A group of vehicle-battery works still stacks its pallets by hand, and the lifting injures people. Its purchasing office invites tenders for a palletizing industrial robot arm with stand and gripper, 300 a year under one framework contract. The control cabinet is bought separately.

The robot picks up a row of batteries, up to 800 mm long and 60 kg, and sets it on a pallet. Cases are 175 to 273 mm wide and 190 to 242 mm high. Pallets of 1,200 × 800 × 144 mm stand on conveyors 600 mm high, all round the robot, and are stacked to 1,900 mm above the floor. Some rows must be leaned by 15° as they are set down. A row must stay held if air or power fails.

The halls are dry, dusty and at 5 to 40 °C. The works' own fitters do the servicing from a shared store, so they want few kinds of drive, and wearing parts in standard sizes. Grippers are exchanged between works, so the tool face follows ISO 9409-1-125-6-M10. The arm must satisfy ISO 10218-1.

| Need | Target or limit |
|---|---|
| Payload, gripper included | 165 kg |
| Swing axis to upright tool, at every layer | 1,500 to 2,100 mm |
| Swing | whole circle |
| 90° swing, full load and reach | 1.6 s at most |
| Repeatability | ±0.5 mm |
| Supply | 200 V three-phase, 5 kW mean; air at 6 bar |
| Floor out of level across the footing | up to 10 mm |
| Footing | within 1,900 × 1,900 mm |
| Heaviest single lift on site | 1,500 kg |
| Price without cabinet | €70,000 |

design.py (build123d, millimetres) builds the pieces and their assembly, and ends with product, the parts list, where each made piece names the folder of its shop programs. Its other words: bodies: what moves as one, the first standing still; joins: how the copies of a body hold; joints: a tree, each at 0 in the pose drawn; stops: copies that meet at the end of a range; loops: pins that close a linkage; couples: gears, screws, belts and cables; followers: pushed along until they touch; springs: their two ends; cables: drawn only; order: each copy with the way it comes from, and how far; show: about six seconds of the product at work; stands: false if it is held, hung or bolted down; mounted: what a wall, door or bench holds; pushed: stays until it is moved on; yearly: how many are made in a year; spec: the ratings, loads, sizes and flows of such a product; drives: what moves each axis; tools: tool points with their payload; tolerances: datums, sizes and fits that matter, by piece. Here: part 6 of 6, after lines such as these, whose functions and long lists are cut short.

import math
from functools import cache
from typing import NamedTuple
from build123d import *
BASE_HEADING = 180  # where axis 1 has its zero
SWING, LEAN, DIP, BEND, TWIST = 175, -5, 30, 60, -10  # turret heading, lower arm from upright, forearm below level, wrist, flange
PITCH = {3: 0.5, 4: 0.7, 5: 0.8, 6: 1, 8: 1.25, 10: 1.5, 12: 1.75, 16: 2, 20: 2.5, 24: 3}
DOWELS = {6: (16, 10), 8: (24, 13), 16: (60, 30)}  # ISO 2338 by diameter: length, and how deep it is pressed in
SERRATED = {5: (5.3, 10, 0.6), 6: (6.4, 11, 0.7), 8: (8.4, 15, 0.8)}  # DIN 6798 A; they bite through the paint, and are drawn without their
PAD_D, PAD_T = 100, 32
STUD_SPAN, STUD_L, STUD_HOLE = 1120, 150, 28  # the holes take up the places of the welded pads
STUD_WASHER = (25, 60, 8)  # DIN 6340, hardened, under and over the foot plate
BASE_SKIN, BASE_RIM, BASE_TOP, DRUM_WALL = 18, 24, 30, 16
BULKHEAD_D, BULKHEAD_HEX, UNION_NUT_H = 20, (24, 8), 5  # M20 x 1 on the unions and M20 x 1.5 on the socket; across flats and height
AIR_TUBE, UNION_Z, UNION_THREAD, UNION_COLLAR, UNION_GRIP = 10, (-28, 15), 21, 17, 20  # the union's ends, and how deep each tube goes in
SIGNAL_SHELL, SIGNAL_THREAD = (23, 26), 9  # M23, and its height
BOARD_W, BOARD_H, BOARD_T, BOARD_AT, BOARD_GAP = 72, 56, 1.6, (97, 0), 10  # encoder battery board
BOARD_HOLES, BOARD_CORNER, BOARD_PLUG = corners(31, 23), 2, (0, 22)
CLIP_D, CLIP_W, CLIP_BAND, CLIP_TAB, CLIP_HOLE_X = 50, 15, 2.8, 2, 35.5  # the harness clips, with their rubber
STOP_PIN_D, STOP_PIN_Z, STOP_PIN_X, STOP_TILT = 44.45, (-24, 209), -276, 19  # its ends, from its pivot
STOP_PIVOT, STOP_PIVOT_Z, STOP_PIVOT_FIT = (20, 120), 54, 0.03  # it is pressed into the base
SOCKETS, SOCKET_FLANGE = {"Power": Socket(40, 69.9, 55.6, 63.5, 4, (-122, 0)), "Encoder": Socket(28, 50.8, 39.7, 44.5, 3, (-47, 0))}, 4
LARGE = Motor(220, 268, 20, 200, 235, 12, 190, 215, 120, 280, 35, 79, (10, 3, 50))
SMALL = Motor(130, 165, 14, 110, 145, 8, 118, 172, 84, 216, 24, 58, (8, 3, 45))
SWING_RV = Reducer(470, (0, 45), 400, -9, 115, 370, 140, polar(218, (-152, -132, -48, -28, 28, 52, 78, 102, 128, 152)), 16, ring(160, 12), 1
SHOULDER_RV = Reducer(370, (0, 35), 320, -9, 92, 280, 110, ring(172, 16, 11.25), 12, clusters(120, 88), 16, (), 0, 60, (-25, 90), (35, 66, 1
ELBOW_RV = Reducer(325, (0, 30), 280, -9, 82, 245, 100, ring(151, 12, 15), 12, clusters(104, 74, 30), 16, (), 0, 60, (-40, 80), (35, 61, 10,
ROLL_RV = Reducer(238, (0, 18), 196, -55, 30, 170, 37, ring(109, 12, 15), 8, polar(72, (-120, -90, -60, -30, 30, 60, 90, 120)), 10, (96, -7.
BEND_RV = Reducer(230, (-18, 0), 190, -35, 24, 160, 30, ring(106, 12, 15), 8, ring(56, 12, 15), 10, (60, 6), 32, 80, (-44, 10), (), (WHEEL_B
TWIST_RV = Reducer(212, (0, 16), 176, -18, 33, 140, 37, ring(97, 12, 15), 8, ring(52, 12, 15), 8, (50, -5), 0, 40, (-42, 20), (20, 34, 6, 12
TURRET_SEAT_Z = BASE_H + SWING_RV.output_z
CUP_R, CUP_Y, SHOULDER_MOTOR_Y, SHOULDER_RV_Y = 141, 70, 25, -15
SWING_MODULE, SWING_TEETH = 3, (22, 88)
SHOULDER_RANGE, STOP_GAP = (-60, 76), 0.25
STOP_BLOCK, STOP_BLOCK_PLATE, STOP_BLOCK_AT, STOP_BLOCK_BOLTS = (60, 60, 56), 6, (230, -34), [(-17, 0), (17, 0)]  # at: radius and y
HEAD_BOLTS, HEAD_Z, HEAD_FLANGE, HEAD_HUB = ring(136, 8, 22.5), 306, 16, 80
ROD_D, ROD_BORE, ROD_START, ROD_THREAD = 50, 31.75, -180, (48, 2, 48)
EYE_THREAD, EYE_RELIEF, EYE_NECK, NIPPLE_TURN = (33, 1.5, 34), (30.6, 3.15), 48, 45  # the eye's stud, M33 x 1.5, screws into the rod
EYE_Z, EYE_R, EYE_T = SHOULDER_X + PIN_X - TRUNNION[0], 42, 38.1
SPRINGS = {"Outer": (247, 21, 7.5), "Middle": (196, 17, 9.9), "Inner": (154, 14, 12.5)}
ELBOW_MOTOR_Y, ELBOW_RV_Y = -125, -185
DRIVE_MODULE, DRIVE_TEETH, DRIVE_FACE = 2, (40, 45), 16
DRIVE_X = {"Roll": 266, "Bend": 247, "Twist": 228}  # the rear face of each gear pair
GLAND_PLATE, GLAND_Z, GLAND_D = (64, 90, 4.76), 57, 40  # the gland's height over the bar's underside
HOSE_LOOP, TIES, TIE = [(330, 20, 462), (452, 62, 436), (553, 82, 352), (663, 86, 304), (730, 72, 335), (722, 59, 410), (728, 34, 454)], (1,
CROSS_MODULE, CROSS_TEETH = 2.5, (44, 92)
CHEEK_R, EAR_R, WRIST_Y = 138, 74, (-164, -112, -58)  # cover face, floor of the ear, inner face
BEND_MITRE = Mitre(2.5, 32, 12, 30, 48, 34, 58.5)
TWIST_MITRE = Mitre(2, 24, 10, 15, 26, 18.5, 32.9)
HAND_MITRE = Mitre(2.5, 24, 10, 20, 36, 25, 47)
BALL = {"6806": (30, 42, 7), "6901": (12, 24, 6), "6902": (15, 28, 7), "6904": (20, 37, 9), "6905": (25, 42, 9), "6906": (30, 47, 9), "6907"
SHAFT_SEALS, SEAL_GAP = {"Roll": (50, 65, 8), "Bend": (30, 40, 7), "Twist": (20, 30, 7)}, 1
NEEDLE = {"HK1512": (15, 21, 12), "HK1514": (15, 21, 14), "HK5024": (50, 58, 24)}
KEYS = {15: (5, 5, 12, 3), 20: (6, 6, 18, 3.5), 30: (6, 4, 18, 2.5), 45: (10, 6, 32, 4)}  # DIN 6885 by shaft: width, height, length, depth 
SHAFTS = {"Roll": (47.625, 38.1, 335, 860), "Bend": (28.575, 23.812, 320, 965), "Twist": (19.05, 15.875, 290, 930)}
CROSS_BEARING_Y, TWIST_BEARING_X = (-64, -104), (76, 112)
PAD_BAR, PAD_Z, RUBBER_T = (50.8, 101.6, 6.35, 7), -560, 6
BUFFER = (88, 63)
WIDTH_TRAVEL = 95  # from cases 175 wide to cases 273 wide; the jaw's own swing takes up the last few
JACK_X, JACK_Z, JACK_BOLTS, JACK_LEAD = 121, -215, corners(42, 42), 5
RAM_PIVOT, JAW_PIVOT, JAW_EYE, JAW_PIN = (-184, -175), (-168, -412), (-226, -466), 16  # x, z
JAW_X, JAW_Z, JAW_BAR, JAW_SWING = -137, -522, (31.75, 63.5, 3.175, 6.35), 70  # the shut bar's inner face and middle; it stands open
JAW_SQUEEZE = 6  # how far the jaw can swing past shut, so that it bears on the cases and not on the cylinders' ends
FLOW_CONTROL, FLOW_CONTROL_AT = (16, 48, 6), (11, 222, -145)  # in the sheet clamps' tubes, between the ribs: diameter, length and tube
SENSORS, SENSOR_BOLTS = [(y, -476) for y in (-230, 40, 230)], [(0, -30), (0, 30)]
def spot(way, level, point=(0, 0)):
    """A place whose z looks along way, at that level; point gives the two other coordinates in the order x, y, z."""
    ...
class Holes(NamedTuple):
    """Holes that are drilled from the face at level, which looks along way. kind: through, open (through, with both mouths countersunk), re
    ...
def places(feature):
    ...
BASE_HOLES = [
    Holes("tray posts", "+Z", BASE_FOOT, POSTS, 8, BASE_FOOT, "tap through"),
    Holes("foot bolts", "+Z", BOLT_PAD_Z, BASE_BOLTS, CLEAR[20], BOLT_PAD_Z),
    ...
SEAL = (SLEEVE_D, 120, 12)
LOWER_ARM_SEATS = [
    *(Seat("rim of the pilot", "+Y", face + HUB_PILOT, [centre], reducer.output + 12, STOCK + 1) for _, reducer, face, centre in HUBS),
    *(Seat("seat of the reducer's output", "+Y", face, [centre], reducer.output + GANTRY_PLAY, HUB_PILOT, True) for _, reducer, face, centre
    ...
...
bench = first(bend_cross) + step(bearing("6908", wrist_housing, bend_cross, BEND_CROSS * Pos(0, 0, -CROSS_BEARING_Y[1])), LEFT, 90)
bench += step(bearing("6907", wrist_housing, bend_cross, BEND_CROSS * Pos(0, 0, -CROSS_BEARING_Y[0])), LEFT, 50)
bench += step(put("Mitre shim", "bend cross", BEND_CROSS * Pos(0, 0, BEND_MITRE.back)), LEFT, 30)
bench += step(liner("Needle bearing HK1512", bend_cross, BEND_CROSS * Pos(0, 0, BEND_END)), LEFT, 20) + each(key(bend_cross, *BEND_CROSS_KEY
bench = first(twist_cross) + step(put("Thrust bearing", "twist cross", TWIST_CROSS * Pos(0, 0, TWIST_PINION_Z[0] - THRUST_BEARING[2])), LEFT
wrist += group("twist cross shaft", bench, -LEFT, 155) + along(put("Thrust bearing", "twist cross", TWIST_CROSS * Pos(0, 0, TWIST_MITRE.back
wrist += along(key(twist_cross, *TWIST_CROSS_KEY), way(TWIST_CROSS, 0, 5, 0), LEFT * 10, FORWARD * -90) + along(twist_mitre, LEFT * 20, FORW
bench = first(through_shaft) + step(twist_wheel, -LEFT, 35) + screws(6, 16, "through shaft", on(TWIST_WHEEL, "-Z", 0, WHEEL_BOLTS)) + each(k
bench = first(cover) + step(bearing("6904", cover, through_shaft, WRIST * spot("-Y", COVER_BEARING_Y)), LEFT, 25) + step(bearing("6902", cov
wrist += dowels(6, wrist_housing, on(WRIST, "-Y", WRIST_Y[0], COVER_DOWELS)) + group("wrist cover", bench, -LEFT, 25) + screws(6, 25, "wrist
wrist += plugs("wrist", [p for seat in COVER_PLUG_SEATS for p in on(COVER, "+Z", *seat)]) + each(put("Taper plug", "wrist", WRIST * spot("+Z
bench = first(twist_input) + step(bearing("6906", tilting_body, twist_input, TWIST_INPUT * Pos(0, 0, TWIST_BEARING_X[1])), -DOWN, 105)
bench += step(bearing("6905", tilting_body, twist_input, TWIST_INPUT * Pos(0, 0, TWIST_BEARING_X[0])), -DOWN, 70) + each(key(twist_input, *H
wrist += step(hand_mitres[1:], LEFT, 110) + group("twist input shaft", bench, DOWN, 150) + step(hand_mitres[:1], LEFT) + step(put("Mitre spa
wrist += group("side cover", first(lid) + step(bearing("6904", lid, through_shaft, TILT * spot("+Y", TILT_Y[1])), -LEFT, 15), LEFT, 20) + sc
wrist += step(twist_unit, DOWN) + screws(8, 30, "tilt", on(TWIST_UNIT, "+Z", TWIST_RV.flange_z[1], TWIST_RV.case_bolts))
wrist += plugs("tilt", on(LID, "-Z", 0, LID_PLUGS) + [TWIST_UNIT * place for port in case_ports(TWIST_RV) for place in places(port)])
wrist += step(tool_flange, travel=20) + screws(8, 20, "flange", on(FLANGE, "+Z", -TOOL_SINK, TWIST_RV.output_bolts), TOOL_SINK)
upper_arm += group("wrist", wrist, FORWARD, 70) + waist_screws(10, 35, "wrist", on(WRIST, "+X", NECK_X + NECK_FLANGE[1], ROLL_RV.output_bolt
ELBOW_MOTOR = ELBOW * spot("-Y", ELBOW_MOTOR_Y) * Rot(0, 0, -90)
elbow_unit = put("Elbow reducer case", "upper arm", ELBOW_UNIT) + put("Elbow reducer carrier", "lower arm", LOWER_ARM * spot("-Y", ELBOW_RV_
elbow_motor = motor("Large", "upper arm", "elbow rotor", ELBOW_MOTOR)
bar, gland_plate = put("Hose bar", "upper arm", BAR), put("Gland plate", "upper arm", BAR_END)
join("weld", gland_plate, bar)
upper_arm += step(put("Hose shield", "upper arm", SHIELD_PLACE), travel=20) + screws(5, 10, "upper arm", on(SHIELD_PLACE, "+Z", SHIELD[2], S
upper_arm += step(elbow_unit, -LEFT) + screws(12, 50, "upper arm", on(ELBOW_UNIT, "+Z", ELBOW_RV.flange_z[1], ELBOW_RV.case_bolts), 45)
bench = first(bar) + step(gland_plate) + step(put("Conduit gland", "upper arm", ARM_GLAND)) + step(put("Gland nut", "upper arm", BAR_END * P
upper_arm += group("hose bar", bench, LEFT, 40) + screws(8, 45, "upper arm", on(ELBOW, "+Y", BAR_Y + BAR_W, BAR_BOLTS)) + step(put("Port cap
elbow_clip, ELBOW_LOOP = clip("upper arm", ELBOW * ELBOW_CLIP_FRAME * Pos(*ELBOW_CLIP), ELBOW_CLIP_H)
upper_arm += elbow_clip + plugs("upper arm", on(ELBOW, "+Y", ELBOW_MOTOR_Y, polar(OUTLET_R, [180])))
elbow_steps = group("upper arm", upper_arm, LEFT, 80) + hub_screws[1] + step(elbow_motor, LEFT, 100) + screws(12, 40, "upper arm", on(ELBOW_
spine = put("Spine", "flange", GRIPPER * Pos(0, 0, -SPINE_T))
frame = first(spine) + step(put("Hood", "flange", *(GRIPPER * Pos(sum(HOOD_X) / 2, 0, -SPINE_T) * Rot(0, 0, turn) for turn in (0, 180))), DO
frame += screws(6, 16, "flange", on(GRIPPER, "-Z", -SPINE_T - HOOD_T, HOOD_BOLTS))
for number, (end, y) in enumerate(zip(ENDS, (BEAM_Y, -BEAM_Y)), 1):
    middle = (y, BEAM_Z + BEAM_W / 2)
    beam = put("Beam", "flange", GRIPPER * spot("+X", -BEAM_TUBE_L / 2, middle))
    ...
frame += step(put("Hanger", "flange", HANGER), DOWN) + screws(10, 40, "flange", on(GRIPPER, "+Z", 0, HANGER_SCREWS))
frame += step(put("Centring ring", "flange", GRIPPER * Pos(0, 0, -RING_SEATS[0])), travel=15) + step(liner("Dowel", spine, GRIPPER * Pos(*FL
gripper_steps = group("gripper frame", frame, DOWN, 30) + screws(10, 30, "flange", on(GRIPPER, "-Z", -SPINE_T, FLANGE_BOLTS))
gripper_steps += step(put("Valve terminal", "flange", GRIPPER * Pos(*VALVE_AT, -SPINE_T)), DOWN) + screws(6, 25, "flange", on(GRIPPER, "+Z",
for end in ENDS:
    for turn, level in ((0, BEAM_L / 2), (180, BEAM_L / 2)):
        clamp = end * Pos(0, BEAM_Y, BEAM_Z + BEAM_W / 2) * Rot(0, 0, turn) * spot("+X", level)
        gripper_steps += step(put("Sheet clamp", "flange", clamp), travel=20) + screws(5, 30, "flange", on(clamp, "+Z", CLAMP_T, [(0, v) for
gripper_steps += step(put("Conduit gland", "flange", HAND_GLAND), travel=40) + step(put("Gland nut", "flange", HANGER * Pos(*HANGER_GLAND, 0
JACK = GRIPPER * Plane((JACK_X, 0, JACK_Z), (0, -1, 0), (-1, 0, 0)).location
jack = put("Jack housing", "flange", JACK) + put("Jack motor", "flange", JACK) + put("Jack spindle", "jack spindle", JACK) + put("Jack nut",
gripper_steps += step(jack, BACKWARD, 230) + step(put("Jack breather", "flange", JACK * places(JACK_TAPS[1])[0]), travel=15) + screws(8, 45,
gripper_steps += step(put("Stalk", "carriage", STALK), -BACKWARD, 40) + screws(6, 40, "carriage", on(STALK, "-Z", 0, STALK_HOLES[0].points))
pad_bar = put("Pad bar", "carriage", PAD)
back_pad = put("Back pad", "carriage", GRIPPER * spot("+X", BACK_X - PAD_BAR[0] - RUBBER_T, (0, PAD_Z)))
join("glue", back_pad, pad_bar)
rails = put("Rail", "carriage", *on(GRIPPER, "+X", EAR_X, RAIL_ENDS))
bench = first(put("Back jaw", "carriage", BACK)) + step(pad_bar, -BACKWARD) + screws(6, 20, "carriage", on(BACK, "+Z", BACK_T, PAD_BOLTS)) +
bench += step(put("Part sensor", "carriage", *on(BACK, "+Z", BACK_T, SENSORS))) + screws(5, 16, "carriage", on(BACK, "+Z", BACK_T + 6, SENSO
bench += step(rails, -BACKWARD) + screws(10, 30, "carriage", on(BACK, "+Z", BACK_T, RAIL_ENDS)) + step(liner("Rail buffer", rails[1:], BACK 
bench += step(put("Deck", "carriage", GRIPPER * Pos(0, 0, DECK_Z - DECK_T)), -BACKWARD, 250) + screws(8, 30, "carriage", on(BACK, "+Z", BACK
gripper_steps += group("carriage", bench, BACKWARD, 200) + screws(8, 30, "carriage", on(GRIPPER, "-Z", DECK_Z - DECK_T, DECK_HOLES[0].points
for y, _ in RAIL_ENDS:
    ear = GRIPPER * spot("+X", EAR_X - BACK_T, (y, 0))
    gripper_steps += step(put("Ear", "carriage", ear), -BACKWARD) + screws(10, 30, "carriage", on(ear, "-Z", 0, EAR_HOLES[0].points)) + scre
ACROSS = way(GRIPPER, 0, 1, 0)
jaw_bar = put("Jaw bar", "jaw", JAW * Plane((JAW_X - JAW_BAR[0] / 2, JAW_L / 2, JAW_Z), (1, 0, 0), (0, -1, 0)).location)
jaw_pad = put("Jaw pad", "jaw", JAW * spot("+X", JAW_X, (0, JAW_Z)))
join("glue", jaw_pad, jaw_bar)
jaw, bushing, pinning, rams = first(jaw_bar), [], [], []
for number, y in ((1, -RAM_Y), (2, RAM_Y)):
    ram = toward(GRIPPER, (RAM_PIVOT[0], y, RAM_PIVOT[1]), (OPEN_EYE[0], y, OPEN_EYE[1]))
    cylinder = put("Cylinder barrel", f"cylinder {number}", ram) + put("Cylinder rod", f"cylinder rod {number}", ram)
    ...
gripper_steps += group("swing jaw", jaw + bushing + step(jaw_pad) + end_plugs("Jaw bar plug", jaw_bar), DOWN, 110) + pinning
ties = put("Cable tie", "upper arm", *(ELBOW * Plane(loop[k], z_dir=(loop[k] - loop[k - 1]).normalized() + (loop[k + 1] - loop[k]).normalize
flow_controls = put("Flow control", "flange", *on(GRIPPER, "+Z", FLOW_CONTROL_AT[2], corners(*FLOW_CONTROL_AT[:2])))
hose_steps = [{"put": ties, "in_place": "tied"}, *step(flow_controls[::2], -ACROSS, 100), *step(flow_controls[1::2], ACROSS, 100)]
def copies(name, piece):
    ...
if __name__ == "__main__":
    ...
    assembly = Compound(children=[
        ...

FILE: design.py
        *copies("Screw M8x16", make_screw(8, 16)),  # Screw M8x16
        *copies("Screw M8x20", make_screw(8, 20)),  # Screw M8x20
        *copies("Screw M8x25", make_screw(8, 25)),  # Screw M8x25
        *copies("Screw M8x30", make_screw(8, 30)),  # Screw M8x30
        *copies("Screw M8x35", make_screw(8, 35)),  # Screw M8x35
        *copies("Screw M8x45", make_screw(8, 45)),  # Screw M8x45
        *copies("Screw M10x30", make_screw(10, 30)),  # Screw M10x30
        *copies("Screw M10x35", make_screw(10, 35)),  # Screw M10x35
        *copies("Screw M10x40", make_screw(10, 40)),  # Screw M10x40
        *copies("Screw M12x40", make_screw(12, 40)),  # Screw M12x40
        *copies("Screw M12x50", make_screw(12, 50)),  # Screw M12x50
        *copies("Screw M12x55", make_screw(12, 55)),  # Screw M12x55
        *copies("Screw M16x40", make_screw(16, 40)),  # Screw M16x40
        *copies("Screw M16x60", make_screw(16, 60)),  # Screw M16x60
        *copies("Screw M16x70", make_screw(16, 70)),  # Screw M16x70
        *copies("Screw M16x140", make_screw(16, 140)),  # Screw M16x140
    ])


# ================================================================ product
WHITE, BLACK, STEEL, SATIN = "#e6e7e4 paint", "#151517 paint", "steel", "aluminium"


def made(name, material, finish, folder=None, **more):
    PIECES[name] = {"folder": folder or name.lower().replace(" ", "_"), "material": material, "finish": finish, **more}


def bought(name, sold_as, material, finish, grams, threads=()):
    PIECES[name] = {"bought": sold_as, "material": material, "finish": finish, "grams": grams, **({"threads": list(threads)} if threads else {})}


def thread(d, start, end, male=True, pitch=0):
    return {"male": male, "d": d, "pitch": pitch or PITCH[d], "from": [0, 0, start], "to": [0, 0, end]}


def tapped(features):
    holes = [f for f in features if isinstance(f, Holes) and f.kind.startswith("tap")]
    return [{**thread(f.d, 0, 0, False, f.pitch), "from": list(p.position), "to": list(point(p, z=-f.depth))} for f in holes for p in places(f)]


for name in ("Floor plate", "Floor pad", "Foot plate", "Side wall", "Front wall", "Top plate", "Tray post", "Lifting block", "Hose bar", "Gland plate", "Tail cap", "Connector plate"):
    made(name, "mild steel S235", WHITE)
for name in ("Turret", "Lower arm", "Balancer can", "Balancer head", "Elbow housing", "Wrist housing", "Tilting body"):
    made(name, "ductile iron", WHITE)
for name in ("Forearm", "Wrist cover"):
    made(name, "aluminium A356", WHITE)
for name in ("Swing wheel", "Swing pinion", "Roll pinion", "Bend pinion", "Twist pinion", "Wrist wheel", "Roll gear", "Bend gear", "Twist gear", "Bend cross shaft", "Twist cross shaft"):
    made(name, "case-hardening steel 16MnCr5", STEEL)
for name in ("Roll tube", "Bend tube", "Twist tube", "Rod eye", "Cable sleeve"):
    made(name, "structural steel S355", STEEL)
for name in ("Roll nose", "Bend nose", "Twist nose"):
    made(name, "case-hardening steel 16MnCr5", STEEL)
for name in ("Through shaft", "Twist input shaft", "Tool flange", "Balancer pin", "Stop pin", "Pivot pin", "Eye pin"):
    made(name, "alloy steel 42CrMo4", STEEL)
for name in ("Neck ring", "Mitre spacer", "Eye spacer", "End washer", "Centring ring"):
    made(name, "steel C45", STEEL)
for name in ("Spine", "Hanger", "Back jaw", "Deck", "Ear", "Stalk", "Pad bar", "Cheek"):
    made(name, "aluminium 6061-T6", SATIN)
for name in ("Beam", "Beam cap", "Rib", "Guide block", "Lever", "Lever hub", "Jaw bar"):
    made(name, "mild steel S235", "zinc steel")
for name in ("Motor plate", "Side cover"):
    made(name, "aluminium 6061-T6", WHITE)
for name in ("Hose guard", "Hose shield"):
    made(name, "steel DC01", BLACK)
for name in SPRINGS:
    made(f"{name} spring", "spring steel", "blackened steel")
made("Back pad", "rubber NBR", "dark grey rubber")
made("Jaw pad", "foam", "#b8935a rubber")
made("Base", "cast iron", WHITE)
made("Piston", "ductile iron", STEEL)
made("Trunnion", "case-hardening steel 16MnCr5", WHITE)
made("Cable tray", "steel DC01", WHITE)
made("Battery cover", "steel DC01", WHITE)
made("Stop dog", "structural steel S355", WHITE)
made("Stop housing", "structural steel S355", WHITE)
made("Bearing retainer", "steel DC01", STEEL)
made("Balancer rod", "structural steel S355", "chrome")
made("Battery board", "FR4", "green plastic")
made("Hood", "stainless steel 304", "stainless steel")
PIECES["Balancer rod"]["threads"] = [thread(ROD_THREAD[0], ROD_START, PISTON_END + 1, True, ROD_THREAD[1]), thread(EYE_THREAD[0], ROD_END_Z, ROD_END_Z - ROD_TAP, False, EYE_THREAD[1])]
PIECES["Rod eye"]["threads"] = [{**thread(EYE_THREAD[0], 0, 0, True, EYE_THREAD[1]), "from": [-EYE_R - EYE_THREAD[2], 0, EYE_T / 2], "to": [-EYE_R - EYE_RELIEF[1], 0, EYE_T / 2]}]
PIECES["Piston"]["threads"] = [thread(ROD_THREAD[0], PISTON_END, ROD_START - 4, False, ROD_THREAD[1])]
PIECES["Tray post"]["threads"] = [thread(8, -POST_STUD, -POST_RELIEF[1])]
PIECES["Base"]["threads"] = tapped([BASE_HOLES[0]._replace(depth=BASE_SKIN)])
PIECES["Floor pad"]["threads"] = [thread(24, PAD_T, 0, False)]

for name, standard in {"Levelling stud": f"ROD M24x{STUD_L}", "Nut M24": "ISO4032 M24", "Nut M12": "ISO7040 M12", "Thin nut M16": "ISO4035 M16x1.5", "Washer M12": "ISO7089 M12", "Washer M24": "ISO7089 M24", "Washer M20": "ISO7089 M20", "Base bolt": "ISO4017 M20x70", "Nut M6": "ISO4032 M6", "Dowel": "ISO2338 10x24", **{f"Dowel {d}x{length}": f"ISO2338 {d}x{length}" for d, (length, _) in DOWELS.items()}}.items():
    PIECES[name] = {"bought": standard, "finish": {"Base bolt": "#b8a66a paint", "Levelling stud": STEEL}.get(name, "zinc steel")}
for size, data, sold_as, grams in (("Large", LARGE, "AC servo motor 5 kW 200 V, 24 N m, 4,000 rpm at the most, with shaft seal, 24 V brake of 40 N m and absolute encoder", (13500, 3600, 700, 6200)), ("Small", SMALL, "AC servo motor 2 kW 200 V, 9.5 N m, 5,000 rpm at the most, with shaft seal, 24 V brake of 14 N m and absolute encoder", (5900, 1500, 400, 2200))):
    for part, weight in zip(("stator", "brake", "encoder", "rotor"), grams):
        bought(f"{size} motor {part}", sold_as, "steel", STEEL if part == "rotor" else BLACK, weight, tapped(rotor_holes(data)) * (part == "rotor"))
REDUCERS = {"Swing": (SWING_RV, (30, 70, 10)), "Shoulder": (SHOULDER_RV, (17, 38, 2)), "Elbow": (ELBOW_RV, (11, 26, 2)), "Roll": (ROLL_RV, (5, 9, 1.2)), "Bend": (BEND_RV, (4.4, 6.4, 1.6)), "Twist": (TWIST_RV, (4, 5, 0.5))}  # kilograms of case, carrier and input
for name, (data, kilograms) in REDUCERS.items():
    for part, holes, weight in zip(("case", "carrier", "input"), (case_holes, carrier_holes, input_holes), kilograms):
        bought(f"{name} reducer {part}", f"{'hollow ' * bool(data.way)}cycloidal reducer {data.flange}, {data.ratio}:1, with main bearings and lip seal{'s at both ends' * bool(case_ports(data))}", "steel", WHITE if part == "case" else STEEL, 1000 * weight, tapped(holes(data)))
for name, (bore, outside, width) in BALL.items():
    grams, kind = round(0.0021 * width * (outside**2 - bore**2)), {"BS2 2206": "sealed spherical roller", "6904": "open deep-groove ball"}.get(name, "sealed deep-groove ball")
    for ring_name in ("Outer", "Inner"):
        bought(f"{ring_name} ring {name}", f"{kind} bearing {name}, {bore} x {outside} x {width}", "bearing steel 100Cr6", STEEL, grams)
for name, kind, grams in (("HK1512", "open", 11), ("HK1514", "with a lip seal at its rear", 13), ("HK5024", "greased, with two lip seals", 80)):
    bought(f"Needle bearing {name}", "drawn-cup needle bearing {}, {} x {} x {}, {}".format(name, *NEEDLE[name], kind), "bearing steel 100Cr6", STEEL, grams)
for size, grams in ((16, 6), (25, 23), (50, 80)):
    bought(f"Bush {size}", "wrapped plain bush with PTFE lining, {} x {} x {}".format(*BUSH[size]), "phosphor bronze", "bronze", grams)
for width, height, length, _ in KEYS.values():
    bought(f"Key {width}x{height}", f"parallel key DIN 6885 A {width} x {height} x {length}", "steel C45", STEEL, round(0.0073 * width * height * length))
MITRES = {"Bend": (BEND_MITRE, 440), "Twist": (TWIST_MITRE, 90), "Hand": (HAND_MITRE, 200)}
for name, (gear, grams) in MITRES.items():
    bought(f"{name} mitre", f"hardened and ground Zerol mitre gear, grade 5, module {gear.module}, {gear.teeth} teeth, bore {gear.bore} with keyway", "case-hardening steel 16MnCr5", STEEL, grams)
for name, d, height, stud, grams in (("Standoff M3", 3, BOARD_GAP, 6, 2), *((f"Standoff M6x{h}", 6, h, 10, round(0.7 * h)) for h in (30, 60, 90))):
    bought(name, f"male-female hexagon standoff M{d} x {height} + {stud}", "brass C360", "zinc steel", grams, [thread(d, 0, -stud), thread(d, height, height - 2.2 * d, False)])
bought("Stop pivot", "hardened dowel ISO 8734 {} x {}".format(*STOP_PIVOT), "bearing steel 100Cr6", STEEL, 295)
bought("Stud washer", "heavy washer DIN 6340 for M24, {} x {} x {}".format(*STUD_WASHER), "steel C45", "zinc steel", 147)
bought("Anchor", "wedge anchor M16 x 125 with nut and washer", "steel", "zinc steel", 115)
for name, size in SOCKETS.items():
    bought(f"{name} socket", f"box-mounting receptacle MIL-DTL-5015, shell {size.shell}, 500 V", "aluminium", "#5c6146 paint", round(0.11 * size.shell**2))
bought("Air union", f"push-in bulkhead union for {AIR_TUBE} tube, M20 x 1", "brass C360", "chrome", 60, [thread(BULKHEAD_D, 0, -UNION_THREAD, True, 1)])
bought("Union nut", "hex lock nut M20 x 1, 24 across flats", "brass C360", "chrome", 8, [thread(BULKHEAD_D, 0, UNION_NUT_H, False, 1)])
bought("Signal socket", "hybrid M23 panel socket, M20 x 1.5, with four contacts of 20 A and a field bus", "brass C360", "chrome", 65, [thread(BULKHEAD_D, 0, -SIGNAL_THREAD, True, 1.5)])
bought("Earth lug", "crimp ring terminal M5, 4-6 mm2", "copper", "tin", 1.4)
bought("Edge trim", "rubber edge trim for 1.5 sheet, cut to length", "rubber EPDM", "black rubber", 7)
bought("Sleeve grommet", "rubber edge grommet for an 89 bore", "rubber NBR", "black rubber", 28)
bought("Harness clip", f"rubber-lined pipe clip with two lugs, {CLIP_D} x {CLIP_W}, M6", "mild steel S235", "black rubber", 38)
for d, (_, outside, _) in SERRATED.items():
    bought(f"Serrated washer M{d}", f"serrated lock washer DIN 6798 A for M{d}", "spring steel", "zinc steel", round(outside**2 / 300, 1))
bought("Rod wiper", "rod wiper in a steel case, {} x {} x {}".format(*WIPER), "rubber NBR", "black rubber", 14)
bought("Grease nipple", "grease nipple DIN 71412 A, M6", "mild steel S235", "zinc steel", 3, [thread(6, 0, -5.5)])
bought("Taper plug", "taper screw plug DIN 906 M10x1", "mild steel S235", "zinc steel", 4, [thread(10, 0, -8, True, 1)])
for name, bar, grams in (("Pad bar plug", PAD_BAR, 20), ("Jaw bar plug", JAW_BAR, 9)):
    bought(name, "end plug for box section {} x {} x {}".format(*bar), "LDPE", "#c4c6c8 plastic", grams)
bought("Thrust bearing", "needle thrust bearing AXK1528 with washers, shimmed to 15 x 28 x 3.9", "bearing steel 100Cr6", STEEL, 10)
bought("Sleeve seal", "radial shaft seal {} x {} x {}".format(*SEAL), "rubber NBR", "black rubber", 55)
for name, size in SHAFT_SEALS.items():
    bought(f"{name} shaft seal", "radial shaft seal {} x {} x {}".format(*size), "rubber FKM", "black rubber", round(0.35 * size[0]))
bought("Mitre shim", "laminated shim ring 30 x 36 x 0.5", "stainless steel 304", STEEL, 1.2)
bought("Grease plug", "screw plug DIN908 M10x1", "mild steel S235", "zinc steel", 7, [thread(10, 0, -8, True, 1)])
bought("Port cap", "screw plug M16", "PA6", "#d23a32 plastic", 12, [thread(16, 0, -11)])
bought("Jack breather", "breather plug M16", "PA6", "#d23a32 plastic", 12, [thread(16, 0, -11)])
bought("Stop block", "polyurethane buffer block {} x {} x {}, 70 Shore D, on a steel plate".format(*STOP_BLOCK), "TPU", "#ddd6b4 plastic", 370)
bought("Arm buffer", "polyurethane buffer 20 x 18 with M6 stud", "TPU", "#d9b545 plastic", 9, [thread(6, 0, -10)])
bought("Rail buffer", "hollow polyurethane buffer {} x {}".format(*BUFFER), "TPU", "#ddd6b4 plastic", 380)
bought("Conduit gland", "corrugated conduit fitting M40 x 1.5", "PA6", "black plastic", 55, [thread(GLAND_D, 0, -22, True, 1.5)])
bought("Gland nut", "lock nut M40 x 1.5", "PA6", "black plastic", 8, [thread(GLAND_D, 0, 7, False, 1.5)])
bought("Rail", f"hardened shaft 25 h6 x {RAIL_L}, both ends tapped M10", "hardened shaft steel", "chrome", 900, tapped(rod_taps(RAIL_L, True)))
bought("Balancer guide", f"hardened shaft 25 h6 x {GUIDE_L}, one end tapped M10", "hardened shaft steel", "chrome", 1220, tapped(rod_taps(GUIDE_L, False)))
CYLINDER = f"air cylinder ISO 15552, {RAM_BORE} bore, {RAM_STROKE} stroke, with centre trunnion and flow controls"
bought("Cylinder barrel", CYLINDER, "aluminium", SATIN, 2500)
bought("Cylinder rod", CYLINDER, "steel", "chrome", 670, [thread(16, ROD_SHOULDER, ROD_SHOULDER + ROD_STUD, True, 1.5)])
bought("Rod end", "female rod end M16 x 1.5", "steel", "zinc steel", 210, [thread(16, -ROD_END_L, 30 - ROD_END_L, False, 1.5)])
SCREW_JACK = "worm gear motor 24 V 120 W with encoder and drive, self-locking lead screw Tr20 x 5 and nut"
bought("Jack housing", SCREW_JACK, "aluminium", "#77797c paint", 5200, tapped(JACK_TAPS))
bought("Jack motor", SCREW_JACK, "steel", BLACK, 3300)
bought("Jack spindle", SCREW_JACK, "steel", STEEL, 1500)
bought("Jack nut", SCREW_JACK, "phosphor bronze", "bronze", 480, tapped(NUT_TAPS))
bought("Valve terminal", "valve terminal, four 5/2 solenoid valves 24 V with check valves, and a 16 A feed-through for a second rail", "aluminium", "#8d9094 paint", 900, tapped(VALVE_TAPS))
bought("Cable tie", "cable tie 7.6 wide", "PA6", "black plastic", 1.5)
bought("Flow control", "in-line flow control for 6 tube, push-in", "PBT-GF30", "black plastic", 12)
bought("Part sensor", "diffuse photoelectric sensor 24 V with M12 plug", "ABS", "black plastic", 60)
bought("Sheet clamp", "miniature air clamp, 16 bore, spring return", "aluminium", SATIN, 220)


def hinge(name, parent, place, body=None, **more):
    return {"name": name, "type": "hinge", "on": parent, "moves": body or name, "at": list(place.position), "axis": list(way(place)), **more}


def slide(name, parent, place, span, body=None):
    return {**hinge(name, parent, place, body, range=span), "type": "slide"}

def geared(follower, driver, gear, driving_gear, count, driving_count):
    """Two gears in mesh; each turns about its own z."""
    turn = sense(place_of(driving_gear[0]), place_of(gear[0])) * way(place_of(gear[0])).dot(AXES[follower]) * way(place_of(driving_gear[0])).dot(AXES[driver])
    return {"follows": follower, "drive": driver, "ratio": round(turn) * driving_count / count, "between": gear + driving_gear}


def reduced(follower, driver, unit, ratio):
    return {"follows": follower, "drive": driver, "ratio": ratio * round(AXES[follower].dot(AXES[driver])), "between": [unit[2], unit[1]], "unit": True}


BALANCER_STROKE = 240
JOINTS = [
    hinge("swing", "pedestal", TURRET * Pos(0, 0, TURRET_SEAT_Z - 50), "turret", range=[BASE_HEADING - SWING - 180, BASE_HEADING - SWING + 180]),
    hinge("shoulder", "turret", LOWER_ARM * spot("+Y", SHOULDER_RV_Y - 40), "lower arm", range=[end - LEAN for end in SHOULDER_RANGE]),
    hinge("elbow", "lower arm", ELBOW * spot("+Y", ELBOW_RV_Y - 35), "upper arm", range=[-230 - DIP + LEAN, 82.5 - DIP + LEAN]),  # with the harness on, the controller folds it back no more than 180 from square
    hinge("roll", "upper arm", ROLL_UNIT, "wrist", range=[-360, 360]),  # with the gripper's conduit on, the controller keeps to 205 each way
    hinge("bend", "wrist", BEND_UNIT, "tilt", range=[-125 - BEND, 125 - BEND]),
    hinge("twist", "tilt", TWIST_UNIT, "flange", range=[-360 - TWIST, 360 - TWIST]),  # and to 205 for this one and roll together
    hinge("swing input", "turret", SWING_UNIT * Pos(0, 0, 50)),
    hinge("stop pin", "pedestal", STOP_HINGE * spot("+X", 0), range=[0, 2 * STOP_TILT], holds_by="load"),  # it lies on one end of its slot, until the dog tips it over
    hinge("swing rotor", "turret", SWING_MOTOR),
    hinge("shoulder rotor", "turret", SHOULDER_MOTOR),
    hinge("elbow rotor", "upper arm", ELBOW_MOTOR),
    *(hinge(f"{name.lower()} rotor", "upper arm", place_of(wrist_motors[name][3])) for name in SHAFTS),
    *(hinge(f"{name.lower()} shaft", "upper arm", SHAFT * Pos(0, 0, DRIVE_X[name])) for name in SHAFTS),
    hinge("bend cross", "wrist", BEND_CROSS * Pos(0, 0, -CROSS_BEARING_Y[1])),
    hinge("twist cross", "wrist", TWIST_CROSS * Pos(0, 0, -WRIST_Y[0])),
    hinge("bend input", "wrist", BEND_UNIT),
    hinge("through shaft", "wrist", TWIST_WHEEL),
    hinge("twist input", "tilt", TWIST_INPUT * Pos(0, 0, TWIST_BEARING_X[1])),
    hinge("balancer", "turret", CAN * spot("+Y", 0), range=[-40, 40]),
    slide("balancer rod", "balancer", CAN * Pos(0, 0, HEAD_Z), [-DRAWN_OUT - 1, BALANCER_STROKE]),
    slide("width", "flange", GRIPPER * spot("+X", 0, RAIL_ENDS[1]), [0, WIDTH_TRAVEL], "carriage"),
    hinge("jack spindle", "flange", JACK),
    hinge("jaw", "flange", GRIPPER * spot("+Y", 0, JAW_PIVOT), range=[-JAW_SWING - JAW_SQUEEZE, 0]),
    *(hinge(f"cylinder {k}", "flange", ram * spot("+Y", 0), range=[-12, 12]) for k, (ram, _) in enumerate(rams, 1)),
    *(slide(f"cylinder rod {k}", f"cylinder {k}", ram, [-6, RAM_STROKE - 6]) for k, (ram, _) in enumerate(rams, 1)),
]
AXES = {joint["name"]: Vector(joint["axis"]) for joint in JOINTS}
# Ahead of the reducers the teeth run at 13 to 20 m/s, in semi-fluid grease, so all flanks are ground after hardening, to FLANK_GRADE.
# The mitres' curved Zerol teeth are drawn straight
# The wrist is coupled: the bend and twist trains also turn when roll does, and the twist train when bend does, and the
# controller adds those turns. Each couple here names one driver only
COUPLES = [
    reduced("swing input", "swing", swing_unit, -SWING_RV.ratio),
    geared("swing rotor", "swing input", swing_pinion, swing_wheel, *SWING_TEETH),
    reduced("shoulder rotor", "shoulder", shoulder_unit, SHOULDER_RV.ratio),
    reduced("elbow rotor", "elbow", elbow_unit, -ELBOW_RV.ratio),
    reduced("roll shaft", "roll", roll_unit, ROLL_RV.ratio),
    reduced("bend input", "bend", bend_unit, BEND_RV.ratio),
    geared("bend cross", "bend input", bend_cross, bend_wheel, *CROSS_TEETH),
    geared("bend shaft", "bend cross", mitres["Bend"], bend_mitre, 1, 1),
    reduced("twist input", "twist", twist_unit, TWIST_RV.ratio),
    geared("through shaft", "twist input", hand_mitres[:1], hand_mitres[1:], 1, 1),
    geared("twist cross", "through shaft", twist_cross, twist_wheel, *CROSS_TEETH),
    geared("twist shaft", "twist cross", mitres["Twist"], twist_mitre, 1, 1),
    *(geared(f"{name.lower()} rotor", f"{name.lower()} shaft", drive_pinions[name], gears[name], *DRIVE_TEETH) for name in SHAFTS),
    {"follows": "jack spindle", "drive": "width", "ratio": 360 / JACK_LEAD, "between": [jack[2], jack[3]], "unit": True},
]


def drive(joint, unit, rated, peak, speed, **more):
    return {"joint": joint, "by": [unit[0], unit[-1]], "rated": rated, "peak": peak, "speed": speed, "brake": True, **more}


def leg(body, frame, *points):
    return [(body, point(frame, *p)) for p in points]


def mouth(copy, place, out, lead=36):
    """The straight end of a lead, into a plug at place on a copy; out is the way that the plug looks."""
    end = point(place_of(copy), *place)
    return [(BODY[copy], end + way(place_of(copy), *out) * lead), (BODY[copy], end)]


def headings(route):
    points = [p for _, p in route]
    legs = [(b - a).normalized() for a, b in zip(points, points[1:])]
    return [(a + b).normalized() for a, b in zip([legs[0], *legs], [*legs, legs[-1]])]


def beside(route, across, up):
    """A lead's way in a bundle, off its middle."""
    sideways, shifted = Vector(1, 0, 0), []
    for (body, p), heading in zip(route, headings(route)):
        sideways = (sideways - heading * sideways.dot(heading)).normalized()
        shifted.append((body, p + sideways * across + heading.cross(sideways) * up))
    return shifted


def cable(d, finish, route):
    return {"d": d, "finish": finish, "through": [[body, list(p), list(heading)] for (body, p), heading in zip(route, headings(route))]}


# Supply, from the controller's cabinet, which holds the breakers and fuses of every line:
#   power socket: six three-phase servo drives, 200 V, 25 A rated and 84 A peak on axes 1 to 3, 11 and 37 A on axes 4 to 6,
#     six brake outputs, 24 V, 1 A each, and earth. Each motor gets four cores, of 4 or 1.5 mm2, and a pair for its brake.
#     The fourth core earths the motor, and the link on whose bare face it sits; leads of their own earth the connector plate
#     and the base, and one of 4 mm2 in the harness earths the lower arm. The pedestal meets the base on bare milled faces, the tray and
#     the hose guard are bonded by serrated washers, and the plant's bonding lead goes on the M8 terminal at the base's rear edge.
#   encoder socket: six serial encoder inputs with 5 V, 0.3 A each. One encoder lead goes to each motor; the battery board adds 3.4 V,
#     50 uA each, which keeps the count of turns through a year and a half without power.
#   signal socket: a field bus and two rails of 24 V, each on two of its 20 A contacts and two cores of 1.5 mm2. One is fused at 12 A, for
#     the jack's drive, which takes 6.5 A rated and 10.5 A at its peak; the other at 2 A, for the valve terminal and the three part sensors, 0.4 A.
#   air unions: two lines of 6 bar.
# The stop buttons, gate switches and enabling switch are on the cabinet's two-channel circuit: it opens the contactors
# ahead of the drives, and takes the 24 V off the brakes, which then fall, and off the jack's rail. Check valves keep the jaw shut if the air fails.
# A motor's single cores are drawn as one lead, and the harness without its braided sleeve and its ties
# Five clips hold it: in the base, on the turret, at both ends of the lower arm and on the elbow housing, ahead of the plugs.
# It passes outside each hub, close to the axis, and touches no casting.
THROUGH_CLIP = [(0, y, 0) for y in (-40, -12, 12, 40)]
RISER = leg("pedestal", BASE, (-6, 162, 74)) + leg("pedestal", BASE_LOOP, *THROUGH_CLIP[1:]) + leg("pedestal", BASE, (0, 15, 84), (0, 0, 135), (0, 0, 230)) + leg("turret", TURRET, (0, 0, 310), (0, 0, 392))
TO_ARM = RISER + leg("turret", TURRET, (-22, -45, 450), (15, -150, 428)) + leg("turret", TURRET_LOOP, *THROUGH_CLIP) + leg("turret", TURRET, (165, -365, 470))
TO_ARM += leg("lower arm", LOWER_ARM, (-30, -335, 10)) + leg("lower arm", ARM_LOOPS[0], *THROUGH_CLIP)
TO_ELBOW = TO_ARM + leg("lower arm", LOWER_ARM, (-16, -325, 420), (0, -346, 620), (0, -354, 740), (0, -359, 858)) + leg("lower arm", ARM_LOOPS[1], *THROUGH_CLIP[1:]) + leg("lower arm", LOWER_ARM, (-20, -400, 1110))
TO_ELBOW += leg("upper arm", ELBOW, (90, -398, 70), (205, -340, 190), (205, -255, 270)) + leg("upper arm", ELBOW_LOOP, *THROUGH_CLIP[:3])
TO_GLAND = TO_ELBOW + leg("upper arm", ELBOW, (168, -122, 335), (190, -95, 400), (240, -55, 452), *HOSE_LOOP)
TO_GLAND += mouth("Conduit gland-1", (0, 0, 0), (0, 0, -1), 24)
TO_MOTORS = TO_ELBOW + leg("upper arm", ELBOW, (138, -116, 312), (90, -116, 318))
LEFT_OF_ARCH = RISER + leg("turret", TURRET, (5, 18, 442), (78, 52, 462))
AROUND_WRIST_MOTORS = [(10, -122, 300), (-45, -95, 285), (-52, 10, 266)]
UNDER_WRIST_MOTORS = [(10, -128, 285), (-35, -118, 225), (-25, -75, 135), (50, -25, 122)]

# motor, its bundle, and for its power and its encoder lead the place in the bundle and the way on from there
LEADS = [
    (swing_motor, LEFT_OF_ARCH, TURRET, ((-12.5, -13.5), [(160, 115, 490), (200, 155, 535), (194, 165, 574)]), ((-19.5, -6.5), [(130, 95, 535), (160, 150, 630)])),
    (shoulder_motor, LEFT_OF_ARCH, TURRET, ((-1, -18.5), [(170, 130, 440), (260, 195, 442)]), ((17, -12), [(124, 88, 555), (90, 110, 690), (30, 215, 700), (70, 275, 630), (145, 288, 520), (215, 286, 448), (272, 285, 470)])),
    (elbow_motor, TO_MOTORS, ELBOW, ((8, 10.5), [*UNDER_WRIST_MOTORS, (135, 35, 60), (135, 58, -70), (95, 62, -180), (35, 62, -208)]), ((-1, 5), [*((x + 12, y, z) for x, y, z in UNDER_WRIST_MOTORS), (130, 70, 75), (118, 125, -30), (60, 135, -140), (15, 135, -150)])),
    (wrist_motors["Roll"], TO_MOTORS, ELBOW, ((8, -11), [(-15, -105, 345), (-52, 0, 345), (-40, 115, 338), (15, 164, 322), (56, 156, 330)]), ((14.5, -5), [(-22, -105, 325), (-44, 5, 322), (-38, 95, 330), (-12, 122, 335)])),
    (wrist_motors["Bend"], TO_MOTORS, ELBOW, ((6, -0.5), [*AROUND_WRIST_MOTORS, (-30, 150, 275), (5, 225, 235), (42, 228, 204)]), ((-0.5, -8.5), [*((x + 10, y, z + 8) for x, y, z in AROUND_WRIST_MOTORS), (-30, 125, 262), (-24, 186, 225), (-6, 192, 203)])),
    (wrist_motors["Twist"], TO_ELBOW, ELBOW, ((-7, -2), [(145, -112, 335), (110, -88, 368), (72, -74, 358)]), ((-15.5, -0.5), [(130, -125, 335), (60, -100, 350), (18, -76, 338)])),
]
CABLES = []
for unit, bundle, frame, *pair in LEADS:
    data = LARGE if "Large" in unit[0] else SMALL
    for k, ((offset_in_bundle, onward), d) in enumerate(zip(pair, (12 if data is LARGE else 10, 7))):
        start = mouth(("Power socket-1", "Encoder socket-1")[k], (offset_in_bundle[0] / (1 + 0.5 * k), -offset_in_bundle[1] / (1 + 0.5 * k), -18), (0, 0, -1), 24)[::-1]
        route = start + beside(bundle, *offset_in_bundle) + leg(BODY[unit[0]], frame, *onward) + mouth(unit[1 + k], data.plugs[k], (1, 0, 0), 2.5 * d)
        CABLES.append(cable(d, "#9a9da1 plastic" if unit is shoulder_motor and k else "black rubber", route))
CABLES.append(cable(4, "black rubber", mouth("Encoder socket-1", (0, -12, -18), (0, 0, -1), 20)[::-1] + leg("pedestal", BASE, (-35, 226, 121), (20, 214, 122), (80, 222, 88)) + mouth("Battery board-1", (*BOARD_PLUG, BOARD_T + 6), (0, 0, 1), 20)))
TO_ARM_EARTH = beside(TO_ARM, 3, 19) + leg("lower arm", LOWER_ARM, (20, -310, 325), (85, -275, 295), (104, -243, 252))
for number, x, way_there in ((1, 18, [(-88, 236, 66), (-52, 240, 64), (-38, 264, 64)]), (2, -18, [(-134, 228, 66), (-116, 200, 66)]), (3, 0, [])):
    route = mouth("Power socket-1", (x, 18, -18), (0, 0, -1), 16)[::-1] + leg("pedestal", BASE, *way_there) + TO_ARM_EARTH * (number == 3)
    CABLES.append(cable(3.5, "#8fb030 plastic", route + mouth(f"Earth lug-{number}", (LUG_BARREL[2] - 2, 0, LUG_BARREL[0] / 2 + 0.1), (1, 0, 0), 14)))
CONDUIT = mouth("Conduit gland-1", (0, 0, GLAND_L - 4), (0, 0, 1), 50)[::-1] + leg("upper arm", ELBOW, (975, 38, 445), (1070, 95, 355)) + leg("wrist", ELBOW, (1050, 160, 215), (980, 170, 110))
CONDUIT += leg("flange", GRIPPER, (345, -185, 172), (403, -110, 85), (350, 20, -10), (260, 105, -58)) + mouth("Conduit gland-2", (0, 0, GLAND_L - 4), (0, 0, 1), 40)
CABLES.append(cable(45, "#2a2b2d plastic", CONDUIT))
TO_HAND = TO_GLAND + CONDUIT + mouth("Conduit gland-2", (0, 0, 0), (0, 0, -1), 50)[::-1]
BLUE, ORANGE = "#2c7fd0 plastic", "#d8772c plastic"
for k, (d, finish, in_harness, in_conduit) in enumerate(((AIR_TUBE, BLUE, (-12, 7.5), (-5, 1)), (AIR_TUBE, BLUE, (-3.5, 14), (5, 4)), (10, ORANGE, (16.5, 3.5), (2, -6.5)))):
    route = mouth(unions[k], (0, 0, UNION_Z[0] + 4 if finish == BLUE else -SIGNAL_THREAD), (0, 0, -1), 26)[::-1] + beside(TO_HAND, *in_harness)[: len(TO_ELBOW)] + beside(TO_HAND, *in_conduit)[len(TO_ELBOW) :]
    CABLES.append(cable(d, finish, route + leg("flange", GRIPPER, (-20, 90 - 22 * k, -62)) + mouth("Valve terminal-1", (33, 30 - 30 * k, -18), (1, 0, 0), 40)))
for k, (ram, cylinder) in enumerate(rams):
    hand = 2 * k - 1
    for port, y, z in zip(RAM_PORTS, (33, 11), (-130, -190)):
        outlet = mouth("Valve terminal-1", (-31, hand * y, -66), (-1, 0, 0), 26)[::-1]
        CABLES.append(cable(8, BLUE, outlet + leg("flange", GRIPPER, (-268, hand * (y + 40), z / 2 - 30 if y > 20 else z)) + mouth(cylinder[0], port, (1, 0, 0), 30)))
for number in range(1, 5):
    x, y, _ = (GRIPPER.inverse() * place_of(f"Sheet clamp-{number}") * Pos(0, 0, CLAMP_T / 2)).position
    hand = math.copysign(1, y)
    u, v, w = math.copysign(FLOW_CONTROL_AT[0], x), hand * FLOW_CONTROL_AT[1], FLOW_CONTROL_AT[2]
    way_there = [(-100, hand * 70, -112), (u - 60, hand * 130, -290), (u, hand * 240, -312), (u, hand * 262, -262), *((u, v, w + z) for z in (-40, -24, 24, 34))]
    way_there += [(1.4 * u, hand * 246, -88), (x * 0.3, hand * 264, -100), (x * 0.7, hand * 244, -130)]
    CABLES.append(cable(6, BLUE, mouth("Valve terminal-1", (31, hand * (33 if x > 0 else 11), -70), (1, 0, 0), 22)[::-1] + leg("flange", GRIPPER, *way_there) + mouth(f"Sheet clamp-{number}", (0, -23, CLAMP_T / 2), (0, -1, 0), 30)))
FROM_TERMINAL = mouth("Valve terminal-1", (33, -52, -18), (1, 0, 0), 30)[::-1] + leg("flange", GRIPPER, (0, -100, -70), (110, -120, -110))
CABLES.append(cable(8, "black rubber", FROM_TERMINAL + leg("flange", GRIPPER, (160, -125, -70)) + mouth("Jack motor-1", (130, JACK_MOTOR[0] + 47, JACK_MOTOR[1]), (0, 1, 0), 24)))
for k, (y, z) in enumerate(SENSORS):
    drop = leg("flange", GRIPPER, (131, -100 + 7 * k, -235), (135, -92 + 7 * k, -305)) + leg("carriage", GRIPPER, (140, -70 + 8 * k + max(y, -80) / 3, -340), (142, y + 85 - 30 * (k == 0), -410), (141, y + 84, z + 14))
    CABLES.append(cable(6, BLUE, beside(FROM_TERMINAL, 0, 8 + 7 * k) + drop + mouth(f"Part sensor-{k + 1}", (36, 0, SENSOR_T), (1, 0, 0), 20)))

product = {
    "name": "Six-axis palletizing robot on a pedestal",
    "yearly": 300,
    "pieces": PIECES,
    "bodies": {body: [name for name in BODY if BODY[name] == body] for body in dict.fromkeys(BODY.values())},
    # Screws are of class 12.9. They, and the piston and the eye on their rod, are set with threadlocker, which also seals the holes that reach
    # a gear room; the gear rooms' joint faces get liquid gasket. Neither is listed as a join
    "joins": JOINS,
    "joints": JOINTS,
    "couples": COUPLES,
    "followers": [{"joint": "stop pin", "between": stop_pin + stop_dog, "pushed": True}],
    "stops": [{"joint": "stop pin", "at": end, "between": stop_pin + stop_housing} for end in (0, 2 * STOP_TILT)],
    "loops": [
        {"between": ["balancer rod", "lower arm"], "at": list(point(ROD, z=EYE_Z)), "axis": list(LEFT)},
        *({"between": [f"cylinder rod {k}", "jaw"], "at": list(point(ram, z=RAM_REACH)), "axis": list(ACROSS)} for k, (ram, _) in enumerate(rams, 1)),
    ],
    "springs": [{"copy": name, "from": ["balancer rod", list(place_of(name).position)], "to": ["balancer", list(point(place_of(name), z=SPRING_L))]} for name in springs],
    # The motors give 24 and 9.5 N m up to 2,000 rpm, and 75 and 30 at their peak; gearing passes 75 to 90% of that, and the reducers
    # limit the peaks. The top speeds ask 3,470 to 3,860 rpm of them, with less torque.
    "drives": [
        drive("swing", swing_motor, 4000, 9000, 110),
        drive("shoulder", shoulder_motor, 4300, 12250, 110),
        drive("elbow", elbow_motor, 4300, 7800, 110),
        drive("roll", wrist_motors["Roll"], 990, 2400, 175),
        drive("bend", wrist_motors["Bend"], 1050, 2400, 150, **{"with": "roll"}),
        drive("twist", wrist_motors["Twist"], 680, 1200, 240, **{"with": "bend"}),  # and with roll
        drive("width", jack[:3], 2500, 4000, 12, brake=False),  # its screw holds by itself
        # With the jaw shut, at 6 bar: 1,600 N on the pads, which hold three times a row of 60 kg. Two cylinders share it, and one is named
        {"joint": "jaw", "by": rams[0][1], "rated": 175, "peak": 186, "speed": 120},
    ],
    "tools": [{"on": tool_flange[0], "at": list(FLANGE.position), "payload_kg": 165}],  # the gripper is part of these 165
    "cables": CABLES,
    "order": pedestal_steps + base_steps + swing_steps + shoulder_steps + balancer_steps + elbow_steps + gripper_steps + hose_steps,
    "show": [
        {"move": {"shoulder": 42, "elbow": 6, "bend": -48, "width": 8}, "seconds": 1.3},
        {"move": {"jaw": -JAW_SWING, "width": 0}, "seconds": 0.7},
        {"move": {"swing": 45, "shoulder": 15, "elbow": -20, "bend": 5, "twist": 45}, "seconds": 1},
        {"move": {"swing": 95, "shoulder": 60, "elbow": -38, "roll": 20, "bend": -28, "twist": 90}, "seconds": 1.2},
        {"move": {"shoulder": 66, "elbow": -36, "roll": 0, "bend": -30, "jaw": 0}, "seconds": 0.6},
        {"move": {"swing": 0, "shoulder": 0, "elbow": 0, "bend": 0, "twist": 0}, "seconds": 1.5},
    ],
    # Both dowels of a stop take its blow, so neither has a slot: their holes are reamed through both pieces, screwed together
    "tolerances": {"together": [["Base", "Stop housing"]]},
    "stands": False,
    "mounted": floor + anchors,
    "spec": {"grams": 2590000, "volts": 200, "watts": 5000, "mates": [[tool_flange[0], "PCD 125"]]},
}
